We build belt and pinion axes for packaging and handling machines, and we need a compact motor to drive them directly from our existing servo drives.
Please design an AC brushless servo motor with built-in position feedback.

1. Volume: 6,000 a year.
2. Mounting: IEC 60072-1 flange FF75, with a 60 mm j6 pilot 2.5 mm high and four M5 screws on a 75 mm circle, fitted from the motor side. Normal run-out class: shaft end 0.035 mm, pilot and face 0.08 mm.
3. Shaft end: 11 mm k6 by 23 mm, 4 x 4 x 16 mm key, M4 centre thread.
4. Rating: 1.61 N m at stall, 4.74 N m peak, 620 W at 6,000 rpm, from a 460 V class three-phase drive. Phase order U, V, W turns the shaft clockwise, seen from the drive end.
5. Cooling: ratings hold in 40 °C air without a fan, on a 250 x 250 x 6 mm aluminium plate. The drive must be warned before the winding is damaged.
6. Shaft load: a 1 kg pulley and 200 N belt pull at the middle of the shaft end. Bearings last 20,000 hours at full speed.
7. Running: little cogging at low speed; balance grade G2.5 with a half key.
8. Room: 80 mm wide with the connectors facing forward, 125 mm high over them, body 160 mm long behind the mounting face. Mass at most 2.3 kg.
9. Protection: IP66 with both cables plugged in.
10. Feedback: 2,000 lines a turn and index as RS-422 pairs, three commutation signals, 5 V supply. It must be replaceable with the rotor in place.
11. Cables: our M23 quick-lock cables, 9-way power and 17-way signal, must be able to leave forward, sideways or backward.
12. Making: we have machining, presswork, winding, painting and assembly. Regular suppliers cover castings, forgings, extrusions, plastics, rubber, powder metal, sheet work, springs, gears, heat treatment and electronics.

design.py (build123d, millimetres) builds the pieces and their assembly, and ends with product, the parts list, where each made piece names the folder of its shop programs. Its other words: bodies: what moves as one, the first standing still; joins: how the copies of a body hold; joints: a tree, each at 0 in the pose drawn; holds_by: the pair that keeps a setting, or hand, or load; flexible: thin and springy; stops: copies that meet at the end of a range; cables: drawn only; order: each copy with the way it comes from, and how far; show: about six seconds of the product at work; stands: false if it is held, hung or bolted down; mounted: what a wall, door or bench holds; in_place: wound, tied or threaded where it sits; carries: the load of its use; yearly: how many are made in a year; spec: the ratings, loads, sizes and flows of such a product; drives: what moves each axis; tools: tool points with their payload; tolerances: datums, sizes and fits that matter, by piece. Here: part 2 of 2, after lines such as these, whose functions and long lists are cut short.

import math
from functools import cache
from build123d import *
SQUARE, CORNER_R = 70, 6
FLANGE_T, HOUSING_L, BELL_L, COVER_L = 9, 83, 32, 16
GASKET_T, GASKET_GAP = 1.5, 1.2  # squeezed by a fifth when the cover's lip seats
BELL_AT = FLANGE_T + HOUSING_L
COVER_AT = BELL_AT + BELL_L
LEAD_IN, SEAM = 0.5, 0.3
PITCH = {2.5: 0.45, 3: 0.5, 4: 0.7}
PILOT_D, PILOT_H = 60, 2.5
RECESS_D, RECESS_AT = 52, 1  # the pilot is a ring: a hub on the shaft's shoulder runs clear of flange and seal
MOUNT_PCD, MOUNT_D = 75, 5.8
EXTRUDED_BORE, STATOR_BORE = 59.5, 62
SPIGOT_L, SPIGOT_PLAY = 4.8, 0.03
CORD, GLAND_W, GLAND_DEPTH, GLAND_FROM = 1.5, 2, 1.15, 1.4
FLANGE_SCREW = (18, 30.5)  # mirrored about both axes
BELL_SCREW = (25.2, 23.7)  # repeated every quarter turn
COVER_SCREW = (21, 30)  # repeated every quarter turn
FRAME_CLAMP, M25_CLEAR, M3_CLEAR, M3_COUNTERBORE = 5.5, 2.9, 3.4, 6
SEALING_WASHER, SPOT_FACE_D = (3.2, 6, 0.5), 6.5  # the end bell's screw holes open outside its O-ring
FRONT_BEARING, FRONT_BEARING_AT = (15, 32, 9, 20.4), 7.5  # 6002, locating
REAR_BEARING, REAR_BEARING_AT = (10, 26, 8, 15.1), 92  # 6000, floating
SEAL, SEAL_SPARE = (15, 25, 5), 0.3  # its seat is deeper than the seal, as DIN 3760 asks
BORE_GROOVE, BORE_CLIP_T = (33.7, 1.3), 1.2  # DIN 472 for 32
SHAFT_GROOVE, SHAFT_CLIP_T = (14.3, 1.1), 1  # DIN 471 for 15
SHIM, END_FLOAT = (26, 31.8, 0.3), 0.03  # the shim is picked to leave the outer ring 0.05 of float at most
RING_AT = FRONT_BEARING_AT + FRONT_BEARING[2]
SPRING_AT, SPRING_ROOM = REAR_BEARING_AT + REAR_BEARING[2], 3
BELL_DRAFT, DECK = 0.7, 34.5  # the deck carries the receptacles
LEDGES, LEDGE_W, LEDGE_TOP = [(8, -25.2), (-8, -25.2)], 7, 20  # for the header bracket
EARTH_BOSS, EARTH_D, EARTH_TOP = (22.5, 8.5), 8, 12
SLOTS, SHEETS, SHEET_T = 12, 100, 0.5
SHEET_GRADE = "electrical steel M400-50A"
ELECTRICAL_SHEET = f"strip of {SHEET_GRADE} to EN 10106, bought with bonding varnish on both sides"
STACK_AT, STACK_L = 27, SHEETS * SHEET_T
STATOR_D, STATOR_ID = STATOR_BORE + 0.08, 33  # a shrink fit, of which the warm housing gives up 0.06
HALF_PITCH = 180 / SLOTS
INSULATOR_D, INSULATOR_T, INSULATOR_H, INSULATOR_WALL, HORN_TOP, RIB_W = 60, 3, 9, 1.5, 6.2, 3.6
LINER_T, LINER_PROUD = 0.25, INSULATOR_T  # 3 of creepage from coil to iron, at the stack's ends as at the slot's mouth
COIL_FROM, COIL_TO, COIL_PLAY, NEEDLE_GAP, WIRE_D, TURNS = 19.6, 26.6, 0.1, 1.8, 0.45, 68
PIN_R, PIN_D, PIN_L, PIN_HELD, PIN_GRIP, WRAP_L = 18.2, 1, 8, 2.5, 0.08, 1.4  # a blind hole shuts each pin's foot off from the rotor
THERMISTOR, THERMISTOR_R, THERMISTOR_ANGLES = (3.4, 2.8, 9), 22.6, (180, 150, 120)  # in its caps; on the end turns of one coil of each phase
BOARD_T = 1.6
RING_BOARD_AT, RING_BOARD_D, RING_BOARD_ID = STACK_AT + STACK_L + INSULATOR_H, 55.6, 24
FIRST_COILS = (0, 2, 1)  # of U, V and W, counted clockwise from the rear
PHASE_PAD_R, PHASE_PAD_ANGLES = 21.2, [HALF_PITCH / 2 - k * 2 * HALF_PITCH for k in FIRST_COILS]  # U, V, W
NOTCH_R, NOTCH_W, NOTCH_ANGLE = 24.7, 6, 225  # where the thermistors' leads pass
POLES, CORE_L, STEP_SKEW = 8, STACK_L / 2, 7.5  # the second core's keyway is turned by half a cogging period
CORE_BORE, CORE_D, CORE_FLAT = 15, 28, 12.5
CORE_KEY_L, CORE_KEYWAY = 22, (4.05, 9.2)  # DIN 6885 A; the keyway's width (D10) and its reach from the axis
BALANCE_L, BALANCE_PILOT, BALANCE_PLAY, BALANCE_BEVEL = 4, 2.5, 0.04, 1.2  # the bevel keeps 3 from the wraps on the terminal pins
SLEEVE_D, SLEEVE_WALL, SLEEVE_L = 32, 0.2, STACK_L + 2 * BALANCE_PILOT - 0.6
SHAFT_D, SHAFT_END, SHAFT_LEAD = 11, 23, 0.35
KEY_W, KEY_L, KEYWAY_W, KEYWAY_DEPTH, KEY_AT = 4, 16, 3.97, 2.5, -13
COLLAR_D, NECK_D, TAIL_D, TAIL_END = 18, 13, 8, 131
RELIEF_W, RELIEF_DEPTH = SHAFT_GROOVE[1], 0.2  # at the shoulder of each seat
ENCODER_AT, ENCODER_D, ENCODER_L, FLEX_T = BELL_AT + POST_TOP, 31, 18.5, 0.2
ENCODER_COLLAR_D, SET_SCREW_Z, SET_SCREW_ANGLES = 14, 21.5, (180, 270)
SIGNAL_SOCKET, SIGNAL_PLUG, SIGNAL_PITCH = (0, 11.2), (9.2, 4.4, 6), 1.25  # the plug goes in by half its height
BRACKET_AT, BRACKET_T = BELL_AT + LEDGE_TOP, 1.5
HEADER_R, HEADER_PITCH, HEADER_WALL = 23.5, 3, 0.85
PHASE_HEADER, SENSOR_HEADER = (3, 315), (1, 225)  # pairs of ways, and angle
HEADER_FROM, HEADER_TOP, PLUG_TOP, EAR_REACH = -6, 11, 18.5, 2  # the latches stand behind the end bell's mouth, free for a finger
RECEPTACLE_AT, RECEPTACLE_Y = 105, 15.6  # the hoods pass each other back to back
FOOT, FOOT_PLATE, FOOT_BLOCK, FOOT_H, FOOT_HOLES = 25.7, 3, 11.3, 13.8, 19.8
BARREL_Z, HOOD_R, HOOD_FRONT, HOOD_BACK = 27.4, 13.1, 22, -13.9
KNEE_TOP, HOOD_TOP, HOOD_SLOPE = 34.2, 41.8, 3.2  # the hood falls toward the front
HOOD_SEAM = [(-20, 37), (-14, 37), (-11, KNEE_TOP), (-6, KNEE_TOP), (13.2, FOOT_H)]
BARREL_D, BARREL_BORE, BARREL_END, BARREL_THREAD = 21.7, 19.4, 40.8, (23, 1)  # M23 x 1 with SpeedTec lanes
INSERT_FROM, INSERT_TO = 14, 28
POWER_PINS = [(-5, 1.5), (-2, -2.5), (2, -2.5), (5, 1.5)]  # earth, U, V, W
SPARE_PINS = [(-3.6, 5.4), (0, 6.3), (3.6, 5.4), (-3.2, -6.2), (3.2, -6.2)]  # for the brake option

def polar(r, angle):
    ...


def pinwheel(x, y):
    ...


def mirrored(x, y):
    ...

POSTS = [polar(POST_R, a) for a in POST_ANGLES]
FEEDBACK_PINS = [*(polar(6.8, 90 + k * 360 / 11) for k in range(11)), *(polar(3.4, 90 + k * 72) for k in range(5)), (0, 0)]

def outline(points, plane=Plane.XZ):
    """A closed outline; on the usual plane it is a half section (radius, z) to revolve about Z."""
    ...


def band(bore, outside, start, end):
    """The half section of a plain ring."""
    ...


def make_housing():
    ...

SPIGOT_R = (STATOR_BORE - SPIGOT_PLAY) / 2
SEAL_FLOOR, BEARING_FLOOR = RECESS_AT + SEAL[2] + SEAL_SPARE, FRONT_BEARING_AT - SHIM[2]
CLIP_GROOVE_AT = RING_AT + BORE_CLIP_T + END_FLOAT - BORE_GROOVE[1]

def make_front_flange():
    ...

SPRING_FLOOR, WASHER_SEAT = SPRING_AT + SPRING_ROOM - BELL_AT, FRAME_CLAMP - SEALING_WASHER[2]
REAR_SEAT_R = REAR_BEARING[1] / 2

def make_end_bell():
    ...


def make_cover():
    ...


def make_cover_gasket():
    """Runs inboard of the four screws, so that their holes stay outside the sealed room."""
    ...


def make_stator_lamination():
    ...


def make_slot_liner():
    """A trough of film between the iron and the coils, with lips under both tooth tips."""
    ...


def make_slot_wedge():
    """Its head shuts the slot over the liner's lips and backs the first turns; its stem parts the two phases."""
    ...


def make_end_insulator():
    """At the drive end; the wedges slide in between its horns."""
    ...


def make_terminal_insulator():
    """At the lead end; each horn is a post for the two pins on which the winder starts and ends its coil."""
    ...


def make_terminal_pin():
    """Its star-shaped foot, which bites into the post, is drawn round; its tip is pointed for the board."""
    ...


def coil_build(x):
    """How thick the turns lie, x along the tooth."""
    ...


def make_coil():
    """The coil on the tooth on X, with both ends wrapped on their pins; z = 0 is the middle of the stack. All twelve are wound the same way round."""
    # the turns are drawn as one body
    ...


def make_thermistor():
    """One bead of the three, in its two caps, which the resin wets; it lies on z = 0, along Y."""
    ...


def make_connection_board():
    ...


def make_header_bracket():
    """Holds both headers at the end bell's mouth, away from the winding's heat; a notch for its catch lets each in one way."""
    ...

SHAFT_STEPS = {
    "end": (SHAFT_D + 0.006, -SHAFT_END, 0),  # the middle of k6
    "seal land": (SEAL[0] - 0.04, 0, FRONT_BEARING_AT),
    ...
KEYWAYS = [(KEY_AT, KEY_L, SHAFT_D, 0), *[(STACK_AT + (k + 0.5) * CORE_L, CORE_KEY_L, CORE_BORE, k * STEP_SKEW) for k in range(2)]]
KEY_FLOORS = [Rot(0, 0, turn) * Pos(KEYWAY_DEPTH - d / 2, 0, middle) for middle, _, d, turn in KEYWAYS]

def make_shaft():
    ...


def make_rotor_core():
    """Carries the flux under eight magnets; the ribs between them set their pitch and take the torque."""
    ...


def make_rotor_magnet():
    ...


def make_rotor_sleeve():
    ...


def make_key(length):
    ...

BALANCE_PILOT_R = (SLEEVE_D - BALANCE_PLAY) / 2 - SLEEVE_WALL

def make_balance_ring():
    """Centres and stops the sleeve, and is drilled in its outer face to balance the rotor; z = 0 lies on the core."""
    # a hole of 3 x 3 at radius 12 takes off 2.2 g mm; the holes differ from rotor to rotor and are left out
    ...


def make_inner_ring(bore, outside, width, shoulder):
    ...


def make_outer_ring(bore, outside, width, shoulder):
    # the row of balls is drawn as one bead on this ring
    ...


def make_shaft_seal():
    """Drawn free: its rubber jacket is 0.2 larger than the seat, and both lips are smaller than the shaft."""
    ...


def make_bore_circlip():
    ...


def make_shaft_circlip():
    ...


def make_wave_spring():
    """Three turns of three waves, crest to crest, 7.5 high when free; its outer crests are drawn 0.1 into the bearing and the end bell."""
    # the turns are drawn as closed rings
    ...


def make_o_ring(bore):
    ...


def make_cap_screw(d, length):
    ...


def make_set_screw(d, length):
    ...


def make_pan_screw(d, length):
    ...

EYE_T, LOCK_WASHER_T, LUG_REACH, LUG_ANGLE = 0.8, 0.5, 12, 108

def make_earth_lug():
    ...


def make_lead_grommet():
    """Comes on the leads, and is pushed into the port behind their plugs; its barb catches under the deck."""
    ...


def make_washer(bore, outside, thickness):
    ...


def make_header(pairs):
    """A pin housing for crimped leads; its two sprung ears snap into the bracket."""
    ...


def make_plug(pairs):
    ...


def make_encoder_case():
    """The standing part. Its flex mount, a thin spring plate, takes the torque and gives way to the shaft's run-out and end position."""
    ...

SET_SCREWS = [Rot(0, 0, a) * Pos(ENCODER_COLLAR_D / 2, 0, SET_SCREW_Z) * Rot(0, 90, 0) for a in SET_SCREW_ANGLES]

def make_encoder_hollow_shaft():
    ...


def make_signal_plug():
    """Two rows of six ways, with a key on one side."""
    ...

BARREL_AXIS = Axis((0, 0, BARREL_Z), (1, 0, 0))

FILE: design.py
ALONG_BARREL = Plane.XY.offset(BARREL_Z)  # outlines of (x, radius)
ACROSS_BARREL = Plane((0, 0, BARREL_Z), x_dir=(0, 1, 0), z_dir=(1, 0, 0))
ROOF = Plane(Pos(0, 0, HOOD_TOP) * Rot(0, HOOD_SLOPE, 0))
HOOD_SCREW, FOOT_RING = (-11.6, 0, -2), 20
SWIVEL_D, SWIVEL_BORE, BEAD_D, SNAP_GROOVE, SWIVEL_SEAL = 19, 15, 20.6, (5.4, 6.3), 9
SWIVEL_FLOOR, SWIVEL_END, FRICTION_RING = 2.5, 4.05, (15.2, 18.6, 2)  # the ring is squeezed between foot and knee, against the snap ring


def make_receptacle_foot():
    with BuildPart() as foot:
        with BuildSketch():
            RectangleRounded(FOOT, FOOT, 1.5)
        extrude(amount=FOOT_BLOCK)
        chamfer(foot.edges().group_by(Axis.Z)[-1], 0.4)
        revolve(band(0, FOOT - 0.3, FOOT_PLATE, FOOT_H), Axis.Z)
        with BuildSketch(Plane.XY.offset(FOOT_PLATE)):
            with GridLocations(FOOT_HOLES + 5, FOOT_HOLES + 5, 2, 2):
                RectangleRounded(10, 10, 2.5)
        extrude(amount=FOOT_H, mode=Mode.SUBTRACT)
        with GridLocations(FOOT_HOLES, FOOT_HOLES, 2, 2):
            Hole(M25_CLEAR / 2)
        Hole(SWIVEL_BORE / 2)
        revolve(band(0, SWIVEL_D, SWIVEL_FLOOR, FOOT_H), Axis.Z, mode=Mode.SUBTRACT)
        revolve(band(0, BEAD_D, *SNAP_GROOVE), Axis.Z, mode=Mode.SUBTRACT)
        revolve(band(FOOT_RING - 0.4, FOOT_RING + 3.6, 0, GLAND_DEPTH), Axis.Z, mode=Mode.SUBTRACT)
        # the track of the knee's stop lug: half a turn
        with BuildSketch(Plane.XY.offset(FOOT_H - 3)):
            Circle(BEAD_D / 2)
            with Locations((0, 1)):
                Rectangle(FOOT, FOOT, align=(Align.CENTER, Align.MAX), mode=Mode.INTERSECT)
        extrude(amount=3, mode=Mode.SUBTRACT)
    return foot.part


@cache
def elbow():
    """Knee and hood as one hollow body."""
    with BuildPart() as body:
        revolve(outline([(0, FOOT_H), (13.3, FOOT_H), (13.8, FOOT_H + 0.6), (12.6, BARREL_Z), (0, BARREL_Z)]), Axis.Z)
        revolve(outline([(-13, 0), (-13, 6), (-10.5, 10.6), (-6, HOOD_R), (HOOD_FRONT - 0.5, HOOD_R), (HOOD_FRONT, HOOD_R - 0.5), (HOOD_FRONT, 0)], ALONG_BARREL), BARREL_AXIS)
        # the back of the knee
        with BuildPart():
            with BuildSketch(Plane.XY.offset(FOOT_H + 0.6)) as back:
                Polygon((0, -12.3), (0, 12.3), (-9.2, 12.3), (HOOD_BACK, 5), (HOOD_BACK, -5), (-9.2, -12.3), align=None)
                fillet(back.vertices().filter_by_position(Axis.X, HOOD_BACK, -1), 3)
            extrude(amount=KNEE_TOP - FOOT_H - 0.6)
            extrude(outline([(-12.4, 19.5), (-3, FOOT_H + 0.8), (3, FOOT_H + 0.8), (12.4, 19.5), (12.4, 33), (10.4, KNEE_TOP), (-10.4, KNEE_TOP), (-12.4, 33)], Plane.YZ.offset(-5)), 10, (-1, 0, 0), mode=Mode.INTERSECT)
        # the crest of the hood, which ends in the boss of its screw
        for plane, tail, width in ((Plane.XY.offset(KNEE_TOP - 0.5), HOOD_BACK + 0.1, 21.6), (ROOF.offset(-3.5), -14.8, 16), (ROOF, -15.4, 9.6)):
            with BuildSketch(plane) as level:
                with Locations((tail, 0)):
                    Rectangle(HOOD_FRONT - 0.3 - tail, width, align=(Align.MIN, Align.CENTER))
                fillet(level.vertices().group_by(Axis.X)[0], 0.46 * width)
        loft()
        # grip flutes and thumb flats
        for angle, start in ((25, -2), (45, -5), (58, -5), (-37, 10.5)):
            for side in (angle, 180 - angle):
                with BuildSketch(ACROSS_BARREL.offset(start)):
                    with Locations(polar(HOOD_R + 1.6, side)):
                        Circle(2)
                extrude(amount=HOOD_FRONT - 2 - start, mode=Mode.SUBTRACT)
        with BuildSketch(Plane.XY.offset(BARREL_Z - 5)):
            with Locations((10.4, HOOD_R + 1.5), (10.4, -HOOD_R - 1.5)):
                RectangleRounded(7.4, 4, 1)
        extrude(amount=10, mode=Mode.SUBTRACT)
        # on the roof: a ringed medallion, a dimple at the front, and the screw
        with Locations(ROOF):
            Cylinder(4, 0.7, mode=Mode.SUBTRACT)
            with Locations((0, 0, -0.35)):
                Cylinder(2.8, 0.6)
            with Locations((HOOD_FRONT - 4, 0)):
                Cylinder(1.8, 0.7, mode=Mode.SUBTRACT)
            with Locations(HOOD_SCREW):
                Cylinder(2.7, 3, align=(Align.CENTER, Align.CENTER, Align.MIN), mode=Mode.SUBTRACT)
                Cylinder(1.25, 18, mode=Mode.SUBTRACT)
        # the way of the leads
        revolve(band(0, SWIVEL_BORE, 0, BARREL_Z), Axis.Z, mode=Mode.SUBTRACT)
        revolve(outline([(-8, 0), (-8, 6), (-4, BARREL_BORE / 2), (INSERT_FROM, BARREL_BORE / 2), (INSERT_FROM, BARREL_D / 2), (HOOD_FRONT + 1, BARREL_D / 2), (HOOD_FRONT + 1, 0)], ALONG_BARREL),
                BARREL_AXIS, mode=Mode.SUBTRACT)
    return body.part


def below_seam(shift):
    return outline([*[(x, z + shift) for x, z in HOOD_SEAM], (FOOT, FOOT_H - 1), (FOOT, 0), (HOOD_SEAM[0][0], 0)])


def make_receptacle_knee():
    with BuildPart() as knee:
        add(elbow())
        extrude(below_seam(-0.1), FOOT, both=True, mode=Mode.INTERSECT)
        revolve(band(SWIVEL_BORE, SWIVEL_D - 0.06, SWIVEL_END, FOOT_H), Axis.Z)
        revolve(band(SWIVEL_D - 2.4, BEAD_D, *SNAP_GROOVE), Axis.Z, mode=Mode.SUBTRACT)
        revolve(band(SWIVEL_D - 2 * GLAND_DEPTH, BEAD_D, SWIVEL_SEAL - GLAND_W / 2, SWIVEL_SEAL + GLAND_W / 2), Axis.Z, mode=Mode.SUBTRACT)
        with Locations((SWIVEL_D / 2 - 0.3, 0, FOOT_H - 1.2)):
            Box(1.9, 2, 2.6)
    return knee.part


def make_receptacle_hood():
    with BuildPart() as hood:
        add(elbow())
        extrude(below_seam(0.1), FOOT, both=True, mode=Mode.SUBTRACT)
    return hood.part


def make_swivel_snap_ring():
    with BuildPart() as ring:
        revolve(band(SWIVEL_D - 1.1, SWIVEL_D + 1.1, *SNAP_GROOVE), Axis.Z, 330)
    return ring.part


def make_hood_screw():
    with BuildPart() as screw:
        revolve(outline([(0, -8), (1.25, -8), (1.25, 0), (2.35, 0), (2.35, 1), (1.9, 1.5), (0, 1.5)]), Axis.Z)
        with BuildSketch(Plane.XY.offset(1.5)):
            RegularPolygon(1, 6, major_radius=False)
        extrude(amount=-1.1, mode=Mode.SUBTRACT)
    return screw.part


def make_receptacle_barrel(turns):
    # the thread is drawn as rings
    root, crest, pitch = BARREL_D / 2, BARREL_THREAD[0] / 2, BARREL_THREAD[1]
    collar, first = HOOD_FRONT + 2, HOOD_FRONT + 4.6
    teeth = [(first + (k + f) * pitch, r) for k in range(turns) for f, r in ((0.05, root), (0.42, crest), (0.58, crest), (0.95, root))]
    with BuildPart() as barrel:
        revolve(outline([(INSERT_FROM, BARREL_BORE / 2), (INSERT_FROM, root), (collar, root), (collar, crest), (collar + 0.9, crest), (collar + 1.2, root), *teeth,
                         (BARREL_END - 0.4, root), (BARREL_END, root - 0.4), (BARREL_END, BARREL_BORE / 2)], ALONG_BARREL), BARREL_AXIS)
        with BuildSketch(ACROSS_BARREL.offset(first)):
            with Locations(*[Rot(0, 0, a) * Pos(root + 1.03, 0) for a in (0, 180)]):
                Rectangle(2, 4)
            with PolarLocations(root + 1.03, 3, 142):
                Rectangle(2, 3)
        extrude(amount=turns * pitch, mode=Mode.SUBTRACT)
    return barrel.part


def make_barrel_ring():
    """Keeps the cable's coupling nut from shaking loose."""
    with BuildPart() as ring:
        with Locations(ACROSS_BARREL.offset(HOOD_FRONT + 1)):
            Cylinder(BARREL_D / 2 + 0.3, 1.9)
            Cylinder(BARREL_D / 2, 1.9, mode=Mode.SUBTRACT)
    return ring.part


def make_receptacle_insert(large, small):
    with BuildPart() as insert:
        with BuildSketch(ACROSS_BARREL.offset(INSERT_FROM)):
            Circle(BARREL_BORE / 2)
            for places, d in ((large, 2), (small, 1)):
                if places:
                    with Locations(*places):
                        Circle(d / 2 + 0.4, mode=Mode.SUBTRACT)
        extrude(amount=INSERT_TO - INSERT_FROM)
        with BuildSketch(ACROSS_BARREL.offset(INSERT_TO)):
            Circle(BARREL_BORE / 2)
            Circle(BARREL_BORE / 2 - 0.8, mode=Mode.SUBTRACT)
            with Locations((0, -8.6)):
                Rectangle(1.8, 1.4)
        extrude(amount=BARREL_END - INSERT_TO - 1)
    return insert.part


def make_contact(d):
    """A crimp pin; z = 0 is the back of the insert."""
    held = INSERT_TO - INSERT_FROM
    with BuildPart() as pin:
        revolve(outline([(0, -1), (d / 2 + 0.4, -1), (d / 2 + 0.4, held), (d / 2, held), (d / 2, held + 7.5), (d / 5, held + 8), (0, held + 8)]), Axis.Z)
    return pin.part


# ---------------------------------------------------------------- places

AXIS_Z = SQUARE / 2
MOTOR = Plane((0, 0, AXIS_Z), x_dir=(0, -1, 0), z_dir=(-1, 0, 0)).location
POWER, FEEDBACK = (Pos(-RECEPTACLE_AT, side * RECEPTACLE_Y, AXIS_Z + DECK) for side in (-1, 1))
FLIP = Rot(180, 0, 0)


def at(station, place=(0, 0), turn=0):
    return MOTOR * Pos(*place, station) * Rot(0, 0, turn)


def pin_place(receptacle, place):
    return receptacle * ACROSS_BARREL.offset(INSERT_FROM).location * Pos(*place)


TOOTH_ANGLES = [k * 2 * HALF_PITCH for k in range(SLOTS)]
PHASE_PLACE, SENSOR_PLACE = (at(BRACKET_AT, polar(HEADER_R, angle), angle) for _, angle in (PHASE_HEADER, SENSOR_HEADER))
SIGNAL_PLACE = at(ENCODER_AT + ENCODER_L, SIGNAL_SOCKET)
BEAD_PLACES = [at(STACK_AT + STACK_L + INSULATOR_T + coil_build(THERMISTOR_R), polar(THERMISTOR_R, a), a) * Rot(0, -HALF_PITCH, 0) for a in THERMISTOR_ANGLES]
EARTH_AT = BELL_AT + EARTH_TOP

if __name__ == "__main__":
    lamination, liner, wedge, coil = make_stator_lamination(), make_slot_liner(), make_slot_wedge(), make_coil()
    terminal_pin, thermistor, set_screw, grommet = make_terminal_pin(), make_thermistor(), make_set_screw(3, 3), make_lead_grommet()
    core, magnet, core_key, balance_ring = make_rotor_core(), make_rotor_magnet(), make_key(CORE_KEY_L), make_balance_ring()
    frame_screw, small_screw, cover_screw, sealing_washer = make_cap_screw(3, 12), make_cap_screw(2.5, 6), make_pan_screw(3, 25), make_washer(*SEALING_WASHER)
    foot, knee, hood, hood_screw = make_receptacle_foot(), make_receptacle_knee(), make_receptacle_hood(), make_hood_screw()
    foot_ring, barrel_ring, large_pin, small_pin = make_o_ring(FOOT_RING), make_barrel_ring(), make_contact(2), make_contact(1)
    snap_ring, swivel_seal, spigot_ring = make_swivel_snap_ring(), make_o_ring(SWIVEL_D - 2.5), make_o_ring(STATOR_BORE - 2.5)
    friction_ring = make_washer(*FRICTION_RING)
    friction_seat = Pos(0, 0, (SWIVEL_FLOOR + SWIVEL_END - FRICTION_RING[2]) / 2)
    assembly = Compound(children=[
        at(FLANGE_T) * make_housing(),  # Housing-1
        at(0) * make_front_flange(),  # Front flange-1
        at(BELL_AT) * make_end_bell(),  # End bell-1
        at(COVER_AT) * make_cover(),  # Cover-1
        at(COVER_AT + (GASKET_GAP - GASKET_T) / 2) * make_cover_gasket(),  # Cover gasket-1
        at(FLANGE_T + GLAND_FROM + GLAND_W / 2) * spigot_ring,  # Spigot O-ring-1
        at(BELL_AT - GLAND_FROM - GLAND_W / 2) * spigot_ring,  # Spigot O-ring-2
        *[at(FLANGE_T - FRAME_CLAMP, p) * FLIP * frame_screw for p in mirrored(*FLANGE_SCREW)],  # Flange screw, thread lock
        *[at(BELL_AT + WASHER_SEAT, p) * sealing_washer for p in pinwheel(*BELL_SCREW)],  # Sealing washer
        *[at(BELL_AT + FRAME_CLAMP, p) * frame_screw for p in pinwheel(*BELL_SCREW)],  # End bell screw, thread lock
        *[at(COVER_AT + COVER_L, p) * cover_screw for p in pinwheel(*COVER_SCREW)],  # Cover screw, thread lock
        *[at(STACK_AT + k * SHEET_T) * lamination for k in range(SHEETS)],  # Stator lamination
        *[at(STACK_AT - LINER_PROUD, turn=a + HALF_PITCH) * liner for a in TOOTH_ANGLES],  # Slot liner
        at(STACK_AT) * FLIP * make_end_insulator(),  # End insulator-1
        at(STACK_AT + STACK_L) * make_terminal_insulator(),  # Terminal insulator-1
        *[at(STACK_AT + STACK_L + HORN_TOP - PIN_HELD, polar(PIN_R, a + side * HALF_PITCH / 2)) * terminal_pin for a in TOOTH_ANGLES for side in (1, -1)],  # Terminal pin
        *[at(STACK_AT + STACK_L / 2, turn=a) * coil for a in TOOTH_ANGLES],  # Stator coil
        *[at(STACK_AT - LINER_PROUD, turn=a + HALF_PITCH) * wedge for a in TOOTH_ANGLES],  # Slot wedge
        *[place * thermistor for place in BEAD_PLACES],  # Thermistor
        at(RING_BOARD_AT) * make_connection_board(),  # Connection board-1
        at(BRACKET_AT) * make_header_bracket(),  # Header bracket-1
        *[at(BRACKET_AT + BRACKET_T, p) * small_screw for p in LEDGES],  # Bracket screw, thread lock
        PHASE_PLACE * make_header(PHASE_HEADER[0]),  # Phase header-1
        PHASE_PLACE * make_plug(PHASE_HEADER[0]),  # Phase plug-1
        SENSOR_PLACE * make_header(SENSOR_HEADER[0]),  # Thermistor header-1
        SENSOR_PLACE * make_plug(SENSOR_HEADER[0]),  # Thermistor plug-1
        at(0) * make_shaft(),  # Shaft-1
        MOTOR * KEY_FLOORS[0] * make_key(KEY_L),  # Key-1
        *[MOTOR * floor * core_key for floor in KEY_FLOORS[1:]],  # Core key
        *[at(STACK_AT + k * CORE_L, turn=k * STEP_SKEW) * core for k in range(2)],  # Rotor core
        *[at(STACK_AT + k * CORE_L + 0.1, turn=k * STEP_SKEW + n * 360 / POLES) * magnet for k in range(2) for n in range(POLES)],  # Rotor magnet
        at(STACK_AT - BALANCE_PILOT) * make_rotor_sleeve(),  # Rotor sleeve-1
        at(STACK_AT) * FLIP * balance_ring,  # Balance ring-1
        at(STACK_AT + STACK_L) * balance_ring,  # Balance ring-2
        at(BEARING_FLOOR) * make_washer(*SHIM),  # Bearing shim-1
        at(FRONT_BEARING_AT) * make_inner_ring(*FRONT_BEARING),  # Front bearing inner ring-1
        at(FRONT_BEARING_AT) * make_outer_ring(*FRONT_BEARING),  # Front bearing outer ring-1
        at(REAR_BEARING_AT) * make_inner_ring(*REAR_BEARING),  # Rear bearing inner ring-1
        at(REAR_BEARING_AT) * make_outer_ring(*REAR_BEARING),  # Rear bearing outer ring-1
        at(RING_AT) * make_bore_circlip(),  # Bore circlip-1
        at(FRONT_BEARING_AT - SHAFT_CLIP_T) * make_shaft_circlip(),  # Shaft circlip-1
        at(RECESS_AT) * make_shaft_seal(),  # Shaft seal-1
        at(SPRING_AT - 0.1) * make_wave_spring(),  # Wave spring-1
        at(ENCODER_AT) * make_encoder_case(),  # Encoder case-1
        at(ENCODER_AT) * make_encoder_hollow_shaft(),  # Encoder hollow shaft-1
        *[at(ENCODER_AT) * place * set_screw for place in SET_SCREWS],  # Encoder set screw, thread lock
        *[at(ENCODER_AT + FLEX_T, p) * small_screw for p in POSTS],  # Encoder screw, thread lock
        SIGNAL_PLACE * make_signal_plug(),  # Signal plug-1
        at(EARTH_AT, EARTH_BOSS, LUG_ANGLE) * make_earth_lug(),  # Earth lug-1
        at(EARTH_AT + EYE_T, EARTH_BOSS) * make_washer(4.3, 8, LOCK_WASHER_T),  # Earth lock washer-1
        at(EARTH_AT + EYE_T + LOCK_WASHER_T, EARTH_BOSS) * make_pan_screw(4, 8),  # Earth screw-1
        *[r * Pos(0, 0, GLAND_DEPTH / 2) * foot_ring for r in (POWER, FEEDBACK)],  # Foot O-ring
        *[r * grommet for r in (POWER, FEEDBACK)],  # Lead grommet
        *[r * Pos(*p, FOOT_PLATE) * small_screw for r in (POWER, FEEDBACK) for p in mirrored(FOOT_HOLES / 2, FOOT_HOLES / 2)],  # Foot screw, thread lock
        POWER * foot,  # Power receptacle base-1
        POWER * friction_seat * friction_ring,  # Power receptacle friction ring-1
        POWER * knee,  # Power receptacle knee-1
        POWER * snap_ring,  # Power receptacle snap ring-1
        POWER * Pos(0, 0, SWIVEL_SEAL) * swivel_seal,  # Power receptacle O-ring-1
        POWER * hood,  # Power receptacle hood-1
        POWER * ROOF.location * Pos(*HOOD_SCREW) * hood_screw,  # Power receptacle screw-1
        POWER * make_receptacle_barrel(8),  # Power receptacle barrel-1
        POWER * barrel_ring,  # Power receptacle ring-1
        POWER * make_receptacle_insert(POWER_PINS, SPARE_PINS),  # Power receptacle insert-1
        *[pin_place(POWER, p) * large_pin for p in POWER_PINS],  # Power contact
        *[pin_place(POWER, p) * small_pin for p in SPARE_PINS],  # Spare contact
        FEEDBACK * Rot(0, 0, 180) * foot,  # Feedback receptacle base-1
        FEEDBACK * friction_seat * friction_ring,  # Feedback receptacle friction ring-1
        FEEDBACK * knee,  # Feedback receptacle knee-1
        FEEDBACK * snap_ring,  # Feedback receptacle snap ring-1
        FEEDBACK * Pos(0, 0, SWIVEL_SEAL) * swivel_seal,  # Feedback receptacle O-ring-1
        FEEDBACK * hood,  # Feedback receptacle hood-1
        FEEDBACK * ROOF.location * Pos(*HOOD_SCREW) * hood_screw,  # Feedback receptacle screw-1
        FEEDBACK * make_receptacle_barrel(13),  # Feedback receptacle barrel-1
        FEEDBACK * barrel_ring,  # Feedback receptacle ring-1
        FEEDBACK * make_receptacle_insert([], FEEDBACK_PINS),  # Feedback receptacle insert-1
        *[pin_place(FEEDBACK, p) * small_pin for p in FEEDBACK_PINS],  # Feedback contact
    ])


# ---------------------------------------------------------------- product

FRONT, REAR, UP = [1, 0, 0], [-1, 0, 0], [0, 0, 1]


def copies(name, count, first=1):
    return [f"{name}-{k}" for k in range(first, first + count)]


def point(place, *offset):
    return list((place * Pos(*offset or (0, 0, 0))).position)


def way(station, place, heading):
    """A point of a lead inside the motor, with its heading in the pieces' axes."""
    return ["frame", point(at(station, place)), list((Vector(point(MOTOR, *heading)) - MOTOR.position).normalized())]


def into_receptacle(receptacle, body, port, pin):
    """A lead's way up through the port, at (x, y) from its middle, and round the knee to the back of its contact."""
    return [["frame", point(receptacle, *port, -5), UP], [body, point(receptacle, *port, FOOT_H + 4), UP], [body, point(pin_place(receptacle, pin), 0, 0, -1), FRONT]]


def bead_end(bead, x, end, heading):
    """Where a lead meets that end (1 or -1) of a thermistor."""
    return ["frame", point(bead, x, end * THERMISTOR[2] / 2, THERMISTOR[1] / 2), list(Vector(point(bead, 0, heading, 0)) - bead.position)]


def receptacle_pieces(name, unit, insert_finish):
    shell = {"bought": unit, "material": "zinc", "finish": BLACK}
    return {
        f"{name} receptacle base": {**shell, "grams": 20},
        f"{name} receptacle friction ring": {"bought": unit, "material": "rubber FKM", "finish": "black rubber", "grams": 0.3},
        f"{name} receptacle knee": {**shell, "grams": 26},
        f"{name} receptacle snap ring": {"bought": unit, "material": "spring steel", "finish": "steel", "grams": 0.4, "flexible": True},
        f"{name} receptacle O-ring": {"bought": unit, "material": "rubber FKM", "finish": "black rubber", "grams": 0.2},
        f"{name} receptacle hood": {**shell, "grams": 28},
        f"{name} receptacle screw": {"bought": unit, "material": "steel", "finish": BLACK, "grams": 0.5},
        f"{name} receptacle barrel": {"bought": unit, "material": "zinc", "finish": "nickel", "grams": 15},
        f"{name} receptacle ring": {"bought": unit, "material": "rubber FKM", "finish": "black rubber", "grams": 0.1},
        f"{name} receptacle insert": {"bought": unit, "material": "PBT-GF30 V0", "finish": insert_finish, "grams": 6},
    }


def swivelling(name):
    return [f"{name} receptacle {part}-1" for part in ("knee", "snap ring", "O-ring", "hood", "screw", "barrel", "ring", "insert")]


BLACK = "#1b1b1f paint"
POWER_UNIT = "M23 SpeedTec power connector, angled rotatable receptacle with friction swivel of 1 to 3 N m, 9 contacts, 630 V 30 A"
FEEDBACK_UNIT = "M23 SpeedTec signal connector, angled rotatable receptacle with friction swivel of 1 to 3 N m, 17 contacts"
PHASE_UNIT = "wire-to-wire connector pair, 3 mm pitch, 2 x 3 ways with every other one fitted, panel mount, keyed and latched, 600 V 8.5 A, 125 C"
SENSOR_UNIT = "wire-to-wire connector pair, 3 mm pitch, 2 ways, panel mount, keyed and latched, 600 V, 125 C"
ENCODER_UNIT = "optical encoder, 8 mm hollow shaft on its own bearings, 2000 lines with index and 8-pole commutation, RS-422, flex mount, keyed plug, 5 V 0.15 A, 120 C"
LAMINATIONS, LINERS, COILS = copies("Stator lamination", SHEETS), copies("Slot liner", SLOTS), copies("Stator coil", SLOTS)
WEDGES, PINS, BEADS = copies("Slot wedge", SLOTS), copies("Terminal pin", 2 * SLOTS), copies("Thermistor", len(THERMISTOR_ANGLES))
MAGNETS = copies("Rotor magnet", 2 * POLES)
POWER_HEAD = [*swivelling("Power"), *copies("Power contact", len(POWER_PINS)), *copies("Spare contact", len(SPARE_PINS))]
FEEDBACK_HEAD = [*swivelling("Feedback"), *copies("Feedback contact", len(FEEDBACK_PINS))]
PHASE_COLOURS = ("brown", "black", "blue")
PHASE_WAYS = [(HEADER_PITCH / 2, HEADER_PITCH), (HEADER_PITCH / 2, -HEADER_PITCH), (-HEADER_PITCH / 2, 0)]  # U, V, W
SIGNAL_WAYS = [((k // 2 - 2.5) * SIGNAL_PITCH, (k % 2 - 0.5) * SIGNAL_PLUG[1] / 2) for k in range(11)]
SPIGOT_LANDS = (GLAND_FROM / 2, (GLAND_FROM + GLAND_W + SPIGOT_L - LEAD_IN) / 2)  # on both sides of the O-ring


def seat(step, size, **more):
    """The tolerance of a ground step of the shaft."""
    d, start, end = SHAFT_STEPS[step]
    return {"at": [0, d / 2, (start + end) / 2], "size": size, "ra": 0.4, **more}


product = {
    "name": "AC brushless servo motor, 70 mm frame",
    "yearly": 6000,
    "pieces": {
        # The pilot, the seats and the joint faces are masked and stay bright; these faces carry the earth from piece to piece
        "Housing": {"folder": "housing", "material": "aluminium 6061-T6", "finish": BLACK},
        "Front flange": {"folder": "front_flange", "material": "aluminium A380", "finish": BLACK},
        "End bell": {"folder": "end_bell", "material": "aluminium A380", "finish": BLACK},
        "Cover": {"folder": "cover", "material": "aluminium A380", "finish": BLACK},
        "Cover gasket": {"folder": "cover_gasket", "material": "rubber NBR", "finish": "black rubber"},
        "Stator lamination": {"folder": "stator_lamination", "material": SHEET_GRADE, "finish": "steel", "stock": ELECTRICAL_SHEET},
        # The insulation system is of class F, 155 C
        "Slot liner": {"folder": "slot_liner", "material": "PPSU", "finish": "#d9b36c plastic"},
        "Slot wedge": {"folder": "slot_wedge", "material": "PPSU", "finish": "#d9b36c plastic"},
        "End insulator": {"folder": "end_insulator", "material": "PPS-GF40", "finish": "#e4dcc4 plastic"},

        "Terminal insulator": {"folder": "terminal_insulator", "material": "PPS-GF40", "finish": "#e4dcc4 plastic"},
        "Connection board": {"folder": "connection_board", "material": "FR4", "finish": "green plastic"},  # the high-Tg grade, with 70 um of copper
        "Header bracket": {"folder": "header_bracket", "material": "galvanised steel DX51D", "finish": "zinc steel"},
        "Shaft": {"folder": "shaft", "material": "steel C45", "finish": "steel"},
        "Rotor core": {"folder": "rotor_core", "material": "sintered steel", "finish": "steel"},
        "Rotor sleeve": {"folder": "rotor_sleeve", "material": "stainless steel 304", "finish": "stainless steel"},
        "Balance ring": {"folder": "balance_ring", "material": "brass C360", "finish": "brass"},
        # Only the wire is bought: the maker winds and impregnates the coils
        "Stator coil": {"bought": f"enamelled copper wire {WIRE_D} mm, grade 2, class H, {TURNS} turns wound on the tooth", "material": "copper", "finish": "copper", "grams": 13},
        "Terminal pin": {"bought": "tinned coil terminal pin 1 x 8 with star foot", "material": "phosphor bronze", "finish": "tin", "grams": 0.06},
        "Thermistor": {"bought": "triple PTC thermistor 140 C, DIN 44082, each bead in two aramid caps, leads double-sleeved: reinforced insulation to IEC 61800-5-1, tested at 4 kV",
                       "material": "aramid", "finish": "white plastic", "grams": 0.3},
        "Rotor magnet": {"bought": "NdFeB magnet segment N45UH, 24.8 x 8.6 x 3.15", "material": "NdFeB", "finish": "nickel", "grams": 4.7},
        "Core key": {"bought": "parallel key DIN 6885 A 4x4x22", "material": "steel C45", "finish": "steel", "grams": 2.6},
        "Key": {"bought": "parallel key DIN 6885 A 4x4x16", "material": "steel C45", "finish": "steel", "grams": 1.9},
        # Both bearings are the sealed kind, 2RS C3, greased for life
        "Front bearing inner ring": {"bought": "BEARING 6002"},
        "Front bearing outer ring": {"bought": "BEARING 6002"},
        "Rear bearing inner ring": {"bought": "BEARING 6000"},
        "Rear bearing outer ring": {"bought": "BEARING 6000"},
        "Bearing shim": {"bought": "bearing shim ring 26 x 32, picked from 0.2 to 0.6 in steps of 0.05", "material": "spring steel", "finish": "steel", "grams": 0.6},
        "Bore circlip": {"bought": "circlip DIN 472 32x1.2", "material": "spring steel", "finish": "blackened steel", "grams": 2.2, "flexible": True},
        "Shaft circlip": {"bought": "circlip DIN 471 15x1", "material": "spring steel", "finish": "blackened steel", "grams": 0.7, "flexible": True},
        "Wave spring": {"bought": "crest-to-crest wave spring 25 x 19.8 x 0.3, three turns, free height 7.5, 50 N at 3", "material": "spring steel", "finish": "blackened steel",
                        "grams": 1.3, "flexible": True},
        "Shaft seal": {"bought": "radial shaft lip seal AS 15x25x5", "material": "rubber FKM", "finish": "black rubber", "grams": 3},
        "Spigot O-ring": {"bought": "ORING 59.5x1.5"},
        "Foot O-ring": {"bought": "ORING 20x1.5"},
        "Flange screw, thread lock": {"bought": "ISO4762 M3x12", "finish": "blackened steel"},
        "End bell screw, thread lock": {"bought": "ISO4762 M3x12", "finish": "blackened steel"},
        "Sealing washer": {"bought": "soft aluminium sealing washer 3.2 x 6 x 0.5", "material": "aluminium", "finish": "aluminium", "grams": 0.03},
        "Cover screw, thread lock": {"bought": "ISO7045 M3x25", "finish": "blackened steel"},
        "Encoder screw, thread lock": {"bought": "ISO4762 M2.5x6", "finish": "zinc steel"},
        "Bracket screw, thread lock": {"bought": "ISO4762 M2.5x6", "finish": "zinc steel"},
        "Foot screw, thread lock": {"bought": "ISO4762 M2.5x6", "finish": "zinc steel"},
        "Encoder set screw, thread lock": {"bought": "ISO4026 M3x3"},
        "Lead grommet": {"bought": "silicone sleeve grommet for a 14 mm hole", "material": "silicone", "finish": "black rubber", "grams": 0.7},
        "Earth screw": {"bought": "ISO7045 M4x8"},
        "Earth lock washer": {"bought": "serrated lock washer DIN 6798 A 4.3", "material": "spring steel", "finish": "zinc steel", "grams": 0.1},
        "Earth lug": {"bought": "crimp ring terminal DIN 46234 4-1", "material": "copper", "finish": "tin", "grams": 0.6},
        # Each header and its plug are sold apart, and listed as one unit; the encoder's plug holds by its friction lock
        "Phase header": {"bought": PHASE_UNIT, "material": "PA6-GF30 V0", "finish": "black plastic", "grams": 1.3},
        "Phase plug": {"bought": PHASE_UNIT, "material": "PA6-GF30 V0", "finish": "black plastic", "grams": 1},
        "Thermistor header": {"bought": SENSOR_UNIT, "material": "PA6-GF30 V0", "finish": "black plastic", "grams": 0.6},
        "Thermistor plug": {"bought": SENSOR_UNIT, "material": "PA6-GF30 V0", "finish": "black plastic", "grams": 0.4},
        "Encoder case": {"bought": ENCODER_UNIT, "material": "aluminium", "finish": "aluminium", "grams": 25},
        "Encoder hollow shaft": {"bought": ENCODER_UNIT, "material": "stainless steel", "finish": "stainless steel", "grams": 8, "threads": [
            {"male": False, "d": 3, "pitch": PITCH[3], "from": point(place), "to": point(place, 0, 0, (TAIL_D - ENCODER_COLLAR_D) / 2)} for place in SET_SCREWS]},
        "Signal plug": {"bought": ENCODER_UNIT, "material": "PA6-GF30 V0", "finish": "white plastic", "grams": 0.3},
        **receptacle_pieces("Power", POWER_UNIT, "#a5543a plastic"),
        "Power contact": {"bought": POWER_UNIT, "material": "brass", "finish": "gold", "grams": 0.9},
        "Spare contact": {"bought": POWER_UNIT, "material": "brass", "finish": "gold", "grams": 0.3},
        **receptacle_pieces("Feedback", FEEDBACK_UNIT, "dark grey plastic"),
        "Feedback contact": {"bought": FEEDBACK_UNIT, "material": "brass", "finish": "gold", "grams": 0.3},
    },
    "bodies": {
        "frame": ["Housing-1"],
        "rotor": ["Shaft-1", "Key-1", "Rotor core-1", "Rotor core-2", *MAGNETS, "Rotor sleeve-1", "Front bearing inner ring-1", "Rear bearing inner ring-1",
                  "Shaft circlip-1", *copies("Core key", 2), *copies("Balance ring", 2), "Encoder hollow shaft-1", *copies("Encoder set screw, thread lock", 2)],
        "power head": POWER_HEAD,
        "feedback head": FEEDBACK_HEAD,
    },
    "joins": [
        # bonding varnish between the sheets, impregnating resin on the winding
        *[[a, b, "glue"] for a, b in zip(LAMINATIONS[1:], LAMINATIONS)],
        *[[sheet, "Housing-1", "press"] for sheet in LAMINATIONS],  # a shrink fit, made with the housing at 180 C and wetted with retaining compound
        ["End insulator-1", LAMINATIONS[0], "glue"],
        ["Terminal insulator-1", LAMINATIONS[-1], "glue"],
        *[[a, b, "glue"] for a, b in zip(LINERS, COILS)],
        *[[a, b, "glue"] for a, b in zip(WEDGES, LINERS)],
        *[[c, "Terminal insulator-1", "glue"] for c in COILS],
        *[[bead, COILS[TOOTH_ANGLES.index(a)], "glue"] for bead, a in zip(BEADS, THERMISTOR_ANGLES)],
        ["Connection board-1", "Terminal insulator-1", "glue"],
        *[[pin, "Terminal insulator-1", "press"] for pin in PINS],
        *[[pin, other, "solder"] for k, pin in enumerate(PINS) for other in (COILS[k // 2], "Connection board-1")],
        *[[f"{name} header-1", "Header bracket-1", "snap"] for name in ("Phase", "Thermistor")],
        *[[f"{name} plug-1", f"{name} header-1", "snap"] for name in ("Phase", "Thermistor")],
        *[[g, "End bell-1", "snap"] for g in copies("Lead grommet", 2)],
        ["Shaft seal-1", "Front flange-1", "press"],
        ["Key-1", "Shaft-1", "press"],  # P9 on h9 is a transition fit; in use the load's hub shuts the key in
        *[[c, "Shaft-1", "press"] for c in (*copies("Core key", 2), "Front bearing inner ring-1", "Rear bearing inner ring-1")],
        # retaining compound and magnet adhesive of the 180 C kind; the keys carry the torque
        *[[c, "Shaft-1", "glue"] for c in (*copies("Rotor core", 2), *copies("Balance ring", 2))],
        *[[m, f"Rotor core-{k // POLES + 1}", "glue"] for k, m in enumerate(MAGNETS)],
        *[["Rotor sleeve-1", m, "glue"] for m in (*MAGNETS, *copies("Balance ring", 2))],
    ],
    "joints": [
        {"name": "shaft", "type": "hinge", "on": "frame", "moves": "rotor", "at": point(at(FRONT_BEARING_AT + FRONT_BEARING[2] / 2)), "axis": FRONT},
        {"name": "power swivel", "type": "hinge", "on": "frame", "moves": "power head", "at": point(POWER, 0, 0, FOOT_BLOCK), "axis": UP, "range": [-180, 0],
         "holds_by": ["Power receptacle friction ring-1", "Power receptacle knee-1"]},
        {"name": "feedback swivel", "type": "hinge", "on": "frame", "moves": "feedback head", "at": point(FEEDBACK, 0, 0, FOOT_BLOCK), "axis": UP, "range": [0, 180],
         "holds_by": ["Feedback receptacle friction ring-1", "Feedback receptacle knee-1"]},
    ],
    "stops": [
        *[{"joint": "power swivel", "at": a, "between": ["Power receptacle knee-1", "Power receptacle base-1"]} for a in (-180, 0)],
        *[{"joint": "feedback swivel", "at": a, "between": ["Feedback receptacle knee-1", "Feedback receptacle base-1"]} for a in (0, 180)],
    ],
    # 272 turns a phase and, with the magnets at 100 C, 0.31 mWb a tooth give 1.65 N m at 2.3 A rms and 5.1 N m at 8 A rms,
    # for which the drive needs 395 V between lines at 6000 rpm. The magnets face out north and south in turn.
    "drives": [{"joint": "shaft", "by": ["Stator coil-1", "Rotor sleeve-1"], "rated": 1.61, "peak": 4.74, "speed": 36000, "brake": False}],
    "tools": [{"on": "Shaft-1", "at": point(at(KEY_AT)), "payload_kg": 1}],
    "carries": [{"on": ["Shaft-1"], "newtons": 200}],
    # Supply, from the drive in its cabinet, which also holds the fuses and the stop circuit:
    #   U, V, W: 460 V class PWM, 2.3 A rms lasting, 8 A rms peak; power contacts 2 to 4, phase plug and header, three 0.75 mm2
    #            PTFE leads (600 V, 200 C) to the connection board, four coils in series a phase, star point on the board.
    #            In this order the phases turn the shaft clockwise, seen from the drive end (IEC 60034-8).
    #   Earth:   power contact 1, green and yellow lead, lug on its own screw in the end bell.
    #   5 V:     0.15 A; two feedback contacts, signal plug, encoder.
    # Signals: A, B and index as RS-422 pairs (8000 counts a turn) and commutation S1 to S3 leave by the signal plug and nine feedback contacts.
    # The three thermistors lie in series. Their double-sleeved leads reach two feedback contacts of their own by the thermistor header
    # and plug, apart from the encoder; the drive cuts the power when one of them trips.
    "cables": [
        # on the stator: phase leads, the links between the thermistors, and their two leads
        *[{"d": 1.6, "finish": f"{colour} plastic", "through": [
            ["frame", point(at(RING_BOARD_AT + BOARD_T, polar(PHASE_PAD_R, angle))), REAR], ["frame", point(PHASE_PLACE, *place, HEADER_FROM), REAR]]}
          for angle, place, colour in zip(PHASE_PAD_ANGLES, PHASE_WAYS, PHASE_COLOURS)],
        *[{"d": 1.2, "finish": "white plastic", "through": [bead_end(a, 0.65 * side, -1, -1), bead_end(b, 0.65 * side, 1, -1)]}
          for a, b in zip(BEAD_PLACES, BEAD_PLACES[1:]) for side in (1, -1)],
        *[{"d": 1.2, "finish": "white plastic", "through": [
            bead_end(BEAD_PLACES[0], 0.65 * side, 1, 1),
            way(RING_BOARD_AT - 1.6, polar(NOTCH_R + 0.65 * side, NOTCH_ANGLE - 13), (*polar(1, NOTCH_ANGLE + 57), 0)),
            way(RING_BOARD_AT + BOARD_T, polar(NOTCH_R + 1.8 + 0.65 * side, NOTCH_ANGLE + 1), (*polar(0.4, NOTCH_ANGLE + 90), 1)),
            ["frame", point(SENSOR_PLACE, side * HEADER_PITCH / 2, 0, BELL_AT + FRAME_CLAMP - BRACKET_AT), REAR],
            ["frame", point(SENSOR_PLACE, side * HEADER_PITCH / 2, 0, HEADER_FROM), REAR]]}
          for side in (1, -1)],
        # on the power receptacle
        *[{"d": 1.6, "finish": f"{colour} plastic", "through": [
            ["frame", point(PHASE_PLACE, *place, PLUG_TOP), REAR],
            way(BRACKET_AT + PLUG_TOP + 5.3, (20.5 - 2 * k, -7 - k), (0.3, 1, 0)),
            way(COVER_AT - 2, (22 - 2 * k, 10), (0, 0.6, -1)),
            *into_receptacle(POWER, "power head", polar(2.4, 225 - 70 * k), pin)]}
          for k, place, colour, pin in zip(FIRST_COILS, PHASE_WAYS, PHASE_COLOURS, POWER_PINS[1:])],
        {"d": 1.6, "finish": "green and yellow plastic", "through": [
            ["frame", point(at(EARTH_AT, EARTH_BOSS, LUG_ANGLE), LUG_REACH, 0, 1.7), [0, *polar(1, 180 - LUG_ANGLE)]],
            *into_receptacle(POWER, "power head", polar(2.4, 300), POWER_PINS[0])]},
        # on the feedback receptacle
        *[{"d": 0.7, "finish": "grey plastic", "through": [
            ["frame", point(SIGNAL_PLACE, x, y, SIGNAL_PLUG[2] / 2), REAR],
            way(COVER_AT + 9 - y, (x - 4, 16), (-0.7, 1, 0)),
            way(COVER_AT - 2, (x - 10, 21 - y), (-0.3, 0, -1)),
            way(RECEPTACLE_AT + 7, (x - RECEPTACLE_Y + 1, 22 - y), (-0.3, 0.3, -1)),
            *into_receptacle(FEEDBACK, "feedback head", (y - 0.6, -0.8 * x), pin)]}
          for (x, y), pin in zip(SIGNAL_WAYS, sorted(FEEDBACK_PINS[:len(SIGNAL_WAYS)], reverse=True))],
        *[{"d": 1.2, "finish": "white plastic", "through": [
            ["frame", point(SENSOR_PLACE, side * HEADER_PITCH / 2, 0, PLUG_TOP), REAR],
            way(BRACKET_AT + PLUG_TOP + 5.3, (-19 - side, -10), (-0.4, 1, 0)),
            way(COVER_AT - 4, (-22 - side, 4), (0, 0.6, -1)),
            way(RECEPTACLE_AT, (-18 - side, 19), (0.3, 1, -0.6)),
            *into_receptacle(FEEDBACK, "feedback head", (2.6, 0.8 * side), pin)]}
          for side, pin in zip((1, -1), (FEEDBACK_PINS[-3], FEEDBACK_PINS[-4]))],
    ],
    "order": [
        {"group": "stator", "steps": [
            {"put": LAMINATIONS[:1]},
            *[{"put": [sheet], "from": REAR, "travel": 5} for sheet in LAMINATIONS[1:]],  # then baked under pressure at 190 C, which bonds their varnish
            {"put": LINERS, "from": REAR, "travel": 60},
            {"put": ["End insulator-1"], "from": FRONT, "travel": 10},
            {"group": "terminals", "steps": [{"put": ["Terminal insulator-1"]}, {"put": PINS, "from": REAR, "travel": 12}]},
            {"put": ["@terminals"], "from": REAR, "travel": 10},
            {"put": COILS, "in_place": "wound"},  # the winder wraps each end on its pin, and the wraps are dip-soldered
            {"put": WEDGES, "from": FRONT, "travel": 65},
            {"put": BEADS, "from": REAR, "travel": 10},
            {"put": ["Connection board-1"], "from": REAR, "travel": 15},  # then the stator is impregnated and flash-tested
        ]},
        {"group": "rotor", "steps": [
            {"put": ["Shaft-1"]},
            {"put": ["Balance ring-1"], "from": REAR, "travel": 110},
            {"put": ["Core key-1"], "from": [0, 1, 0], "travel": 15},
            {"put": ["Rotor core-1"], "from": REAR, "travel": 110},
            {"put": MAGNETS[:POLES], "from": REAR, "travel": 110},
            {"put": ["Core key-2"], "from": [0, *polar(1, -STEP_SKEW)], "travel": 15},
            {"put": ["Rotor core-2"], "from": REAR, "travel": 85},
            {"put": MAGNETS[POLES:], "from": REAR, "travel": 85},
            {"put": ["Rotor sleeve-1"], "from": REAR, "travel": 110},
            {"put": ["Balance ring-2"], "from": REAR, "travel": 60},  # when cured, the rotor is balanced with a half key to ISO 21940 G2.5, 0.8 g mm in each ring
        ]},
        {"group": "drive end", "steps": [
            {"put": ["Front flange-1"]},
            {"put": ["Bearing shim-1"], "from": REAR, "travel": 20},
            {"put": ["Front bearing inner ring-1", "Front bearing outer ring-1"], "from": REAR, "travel": 20},
            {"put": ["Bore circlip-1"], "from": REAR, "travel": 10},
            {"put": ["Spigot O-ring-1"], "from": REAR, "travel": 15},
            {"put": ["@rotor"], "from": REAR, "travel": 50},
            {"put": ["Shaft circlip-1"], "from": FRONT, "travel": 35},
            {"put": ["Shaft seal-1"], "from": FRONT, "travel": 35},
            {"put": ["Key-1"], "from": [0, 1, 0], "travel": 40},
        ]},
        {"group": "rear end", "steps": [
            {"put": ["End bell-1"]},
            {"put": ["Spigot O-ring-2"], "from": FRONT, "travel": 10},
            {"put": ["Wave spring-1"], "from": FRONT, "travel": 20},
        ]},
        {"put": ["Housing-1"]},
        {"put": ["@stator"], "from": REAR, "travel": 80},  # on a mandrel that lines the phase leads up with the end bell's window
        {"put": ["@drive end"], "from": FRONT, "travel": 130},
        {"put": copies("Flange screw, thread lock", 4), "from": FRONT, "travel": 45},
        {"put": ["Rear bearing inner ring-1", "Rear bearing outer ring-1"], "from": REAR, "travel": 45},  # pressed on with the shaft end on the anvil
        {"put": ["@rear end"], "from": REAR, "travel": 50},  # both headers hang on the stator's leads, and pass through its windows
        {"put": copies("Sealing washer", 4), "from": REAR, "travel": 35},
        {"put": copies("End bell screw, thread lock", 4), "from": REAR, "travel": 45},
        {"put": ["Earth lug-1"], "from": REAR, "travel": 30},
        {"put": ["Earth lock washer-1"], "from": REAR, "travel": 30},
        {"put": ["Earth screw-1"], "from": REAR, "travel": 35},
        {"put": copies("Lead grommet", 2), "from": UP, "travel": 10},
        {"put": copies("Foot O-ring", 2), "from": UP, "travel": 10},
        # Each receptacle really comes wired and tested, with its head on its base and its grommet on its leads. Its plugs and lug
        # go down through the port, the grommet follows, and it is screwed down with a ball-end key
        {"put": ["Power receptacle base-1", "Feedback receptacle base-1"], "from": UP, "travel": 20},
        {"put": copies("Foot screw, thread lock", 8), "from": UP, "travel": 25},
        {"put": ["Power receptacle friction ring-1", "Feedback receptacle friction ring-1"], "from": UP, "travel": 20},
        {"put": POWER_HEAD, "from": UP, "travel": 20},
        {"put": FEEDBACK_HEAD, "from": UP, "travel": 45},
        {"group": "headers", "steps": [{"put": ["Header bracket-1"]}, {"put": ["Phase header-1", "Thermistor header-1"], "from": FRONT, "travel": 15}]},
        {"put": ["@headers"], "from": REAR, "travel": 30},
        {"put": copies("Bracket screw, thread lock", 2), "from": REAR, "travel": 30},
        {"put": ["Phase plug-1", "Thermistor plug-1"], "from": REAR, "travel": 20},
        {"put": ["Encoder case-1", "Encoder hollow shaft-1"], "from": REAR, "travel": 30},
        {"put": copies("Encoder screw, thread lock", 2), "from": REAR, "travel": 35},
        {"put": ["Signal plug-1"], "from": REAR, "travel": 12},
        # direct current in the winding holds the rotor while the hollow shaft is turned to its index and locked
        *[{"put": [screw], "from": [0, *polar(1, 180 - a)], "travel": 35} for screw, a in zip(copies("Encoder set screw, thread lock", 2), SET_SCREW_ANGLES)],
        {"put": ["Cover gasket-1"], "from": REAR, "travel": 10},
        {"put": ["Cover-1"], "from": REAR, "travel": 20},
        {"put": copies("Cover screw, thread lock", 4), "from": REAR, "travel": 30},
    ],
    "show": [
        {"move": {"shaft": 720}, "seconds": 1.5},
        {"move": {"shaft": 270}, "seconds": 1},
        {"move": {"power swivel": -120}, "seconds": 0.7},
        {"move": {"power swivel": 0}, "seconds": 0.6},
        {"move": {"feedback swivel": 120}, "seconds": 0.7},
        {"move": {"feedback swivel": 0}, "seconds": 0.6},
        {"move": {"shaft": 1440}, "seconds": 1.5, "steady": True},
    ],
    # The registers, seats and faces keep pilot and mounting face within 0.08 of run-out, and the shaft end within 0.035 (IEC 60072-1)
    "tolerances": {
        "Housing": {"general": "ISO 2768-mK", "datums": [[0, SQUARE / 2 - 2, HOUSING_L], [0, STATOR_BORE / 2, HOUSING_L / 2]],
                    "features": [{"at": [0, STATOR_BORE / 2, HOUSING_L / 2], "size": "H6", "ra": 1.6},
                                 {"at": [0, STATOR_BORE / 2, SPIGOT_L], "size": "H6", "position": 0.03, "ra": 1.6},
                                 {"at": [0, SQUARE / 2 - 2, 0], "place": 0.05}]},
        "Front flange": {"general": "ISO 2768-mK", "datums": [[0, SQUARE / 2 - 2, FLANGE_T], [0, SPIGOT_R, FLANGE_T + SPIGOT_LANDS[0]]],
                         "features": [*[{"at": [0, SPIGOT_R, FLANGE_T + z], "size": "js6", "ra": 1.6} for z in SPIGOT_LANDS],
                                      {"at": [0, STATOR_BORE / 2 - GLAND_DEPTH, FLANGE_T + GLAND_FROM + GLAND_W / 2], "size": "h9"},
                                      {"at": [0, PILOT_D / 2, -PILOT_H / 2], "size": [-0.007, 0.012], "position": 0.04},  # j6
                                      {"at": [0, SQUARE / 2 - 2, 0], "place": 0.03},
                                      {"at": [0, SEAL[1] / 2, SEAL_FLOOR - 2], "size": "H8", "position": 0.08},
                                      {"at": [0, FRONT_BEARING[1] / 2, FRONT_BEARING_AT + 5], "size": "H6", "position": 0.02, "ra": 0.8},
                                      {"at": [0, SHIM[0] / 2 + 1, BEARING_FLOOR], "place": 0.05},
                                      {"at": [0, BORE_GROOVE[0] / 2 - 0.4, CLIP_GROOVE_AT + BORE_GROOVE[1]], "place": 0.05}]},
        "End bell": {"general": "ISO 2768-mK", "datums": [[0, 2 - SQUARE / 2, 0], [0, SPIGOT_R, -SPIGOT_LANDS[0]]],
                     "features": [*[{"at": [0, SPIGOT_R, -z], "size": "js6", "ra": 1.6} for z in SPIGOT_LANDS],
                                  {"at": [0, STATOR_BORE / 2 - GLAND_DEPTH, -GLAND_FROM - GLAND_W / 2], "size": "h9"},
                                  {"at": [0, REAR_SEAT_R, 4], "size": "H7", "position": 0.03, "ra": 0.8},
                                  {"at": [0, REAR_SEAT_R - 2, SPRING_FLOOR], "place": 0.05}]},
        "Shaft": {"general": "ISO 2768-mK", "datums": [[0, COLLAR_D / 2 - 0.5, RING_AT], seat("front seat", "js5")["at"], seat("rear seat", "js5")["at"]],
                  "features": [seat("end", "js6", position=0.02), seat("seal land", "h8", position=0.02), seat("front seat", "js5"),
                               seat("core seat", "js6", position=0.02), seat("rear seat", "js5"), seat("tail", "js6", position=0.02),
                               # each keyway is 4 P9 across its round ends and across its flanks, which one pass finishes
                               *[{"at": point(floor, -1, 0, keyway[1] / 2), "size": [-0.012, 0.018]} for floor, keyway in zip(KEY_FLOORS, KEYWAYS)],
                               *[{"at": point(floor, -1, KEYWAY_W / 2, 0), "place": 0.03} for floor in KEY_FLOORS],
                               {"at": [0, SHAFT_D / 2 + 1, 0], "place": 0.05},
                               {"at": [0, SHAFT_GROOVE[0] / 2 + 0.15, FRONT_BEARING_AT - RELIEF_W], "place": 0.05},
                               {"at": [0, NECK_D / 2 - 0.8, REAR_BEARING_AT], "place": 0.1}]},
        "Stator lamination": {"general": "ISO 2768-fH", "datums": [[STATOR_D / 2 - 2, 0, 0], [0, STATOR_D / 2, SHEET_T / 2]],
                              "features": [{"at": [0, STATOR_D / 2, SHEET_T / 2], "size": [0, 0.085]},  # 0.06 to 0.165 tight; the hot housing opens by 0.23
                                           {"at": [0, STATOR_ID / 2, SHEET_T / 2], "size": "H10", "position": 0.1}]},
        "Rotor core": {"general": "ISO 2768-fH", "features": [{"at": [0, CORE_BORE / 2, CORE_L / 2], "size": "H7", "ra": 0.8}]},
        "Rotor sleeve": {"general": "ISO 2768-mK", "features": [{"at": [0, SLEEVE_D / 2 - SLEEVE_WALL, SLEEVE_L / 2], "size": [0, 0.07]}]},
        "Balance ring": {"general": "ISO 2768-mK", "datums": [[0, CORE_FLAT, 0], [0, CORE_BORE / 2, BALANCE_L / 2]],
                         "features": [{"at": [0, CORE_BORE / 2, BALANCE_L / 2], "size": "H7"},
                                      {"at": [0, BALANCE_PILOT_R, BALANCE_PILOT / 2], "size": "js7", "position": 0.05}]},
    },
    "stands": False,
    "mounted": ["Front flange-1"],
    "spec": {
        "size": [SHAFT_END + COVER_AT + COVER_L + 2.4, SQUARE, 112],
        "grams": 2000,  # an estimate for this frame and stack
        "mates": [["Front flange-1", f"PCD {MOUNT_PCD}"]],
        "loads": [{"joint": "shaft", "newton_metres": 4.74}, {"on": "Shaft-1", "newtons": 200, "way": [0, 0, -1], "at": point(at(KEY_AT))}],
        "volts": 460, "watts": 620, "rpm": 6000, "ip": 66,  # the volts are the drive's class, and IP66 holds with both cables plugged in
    },
}
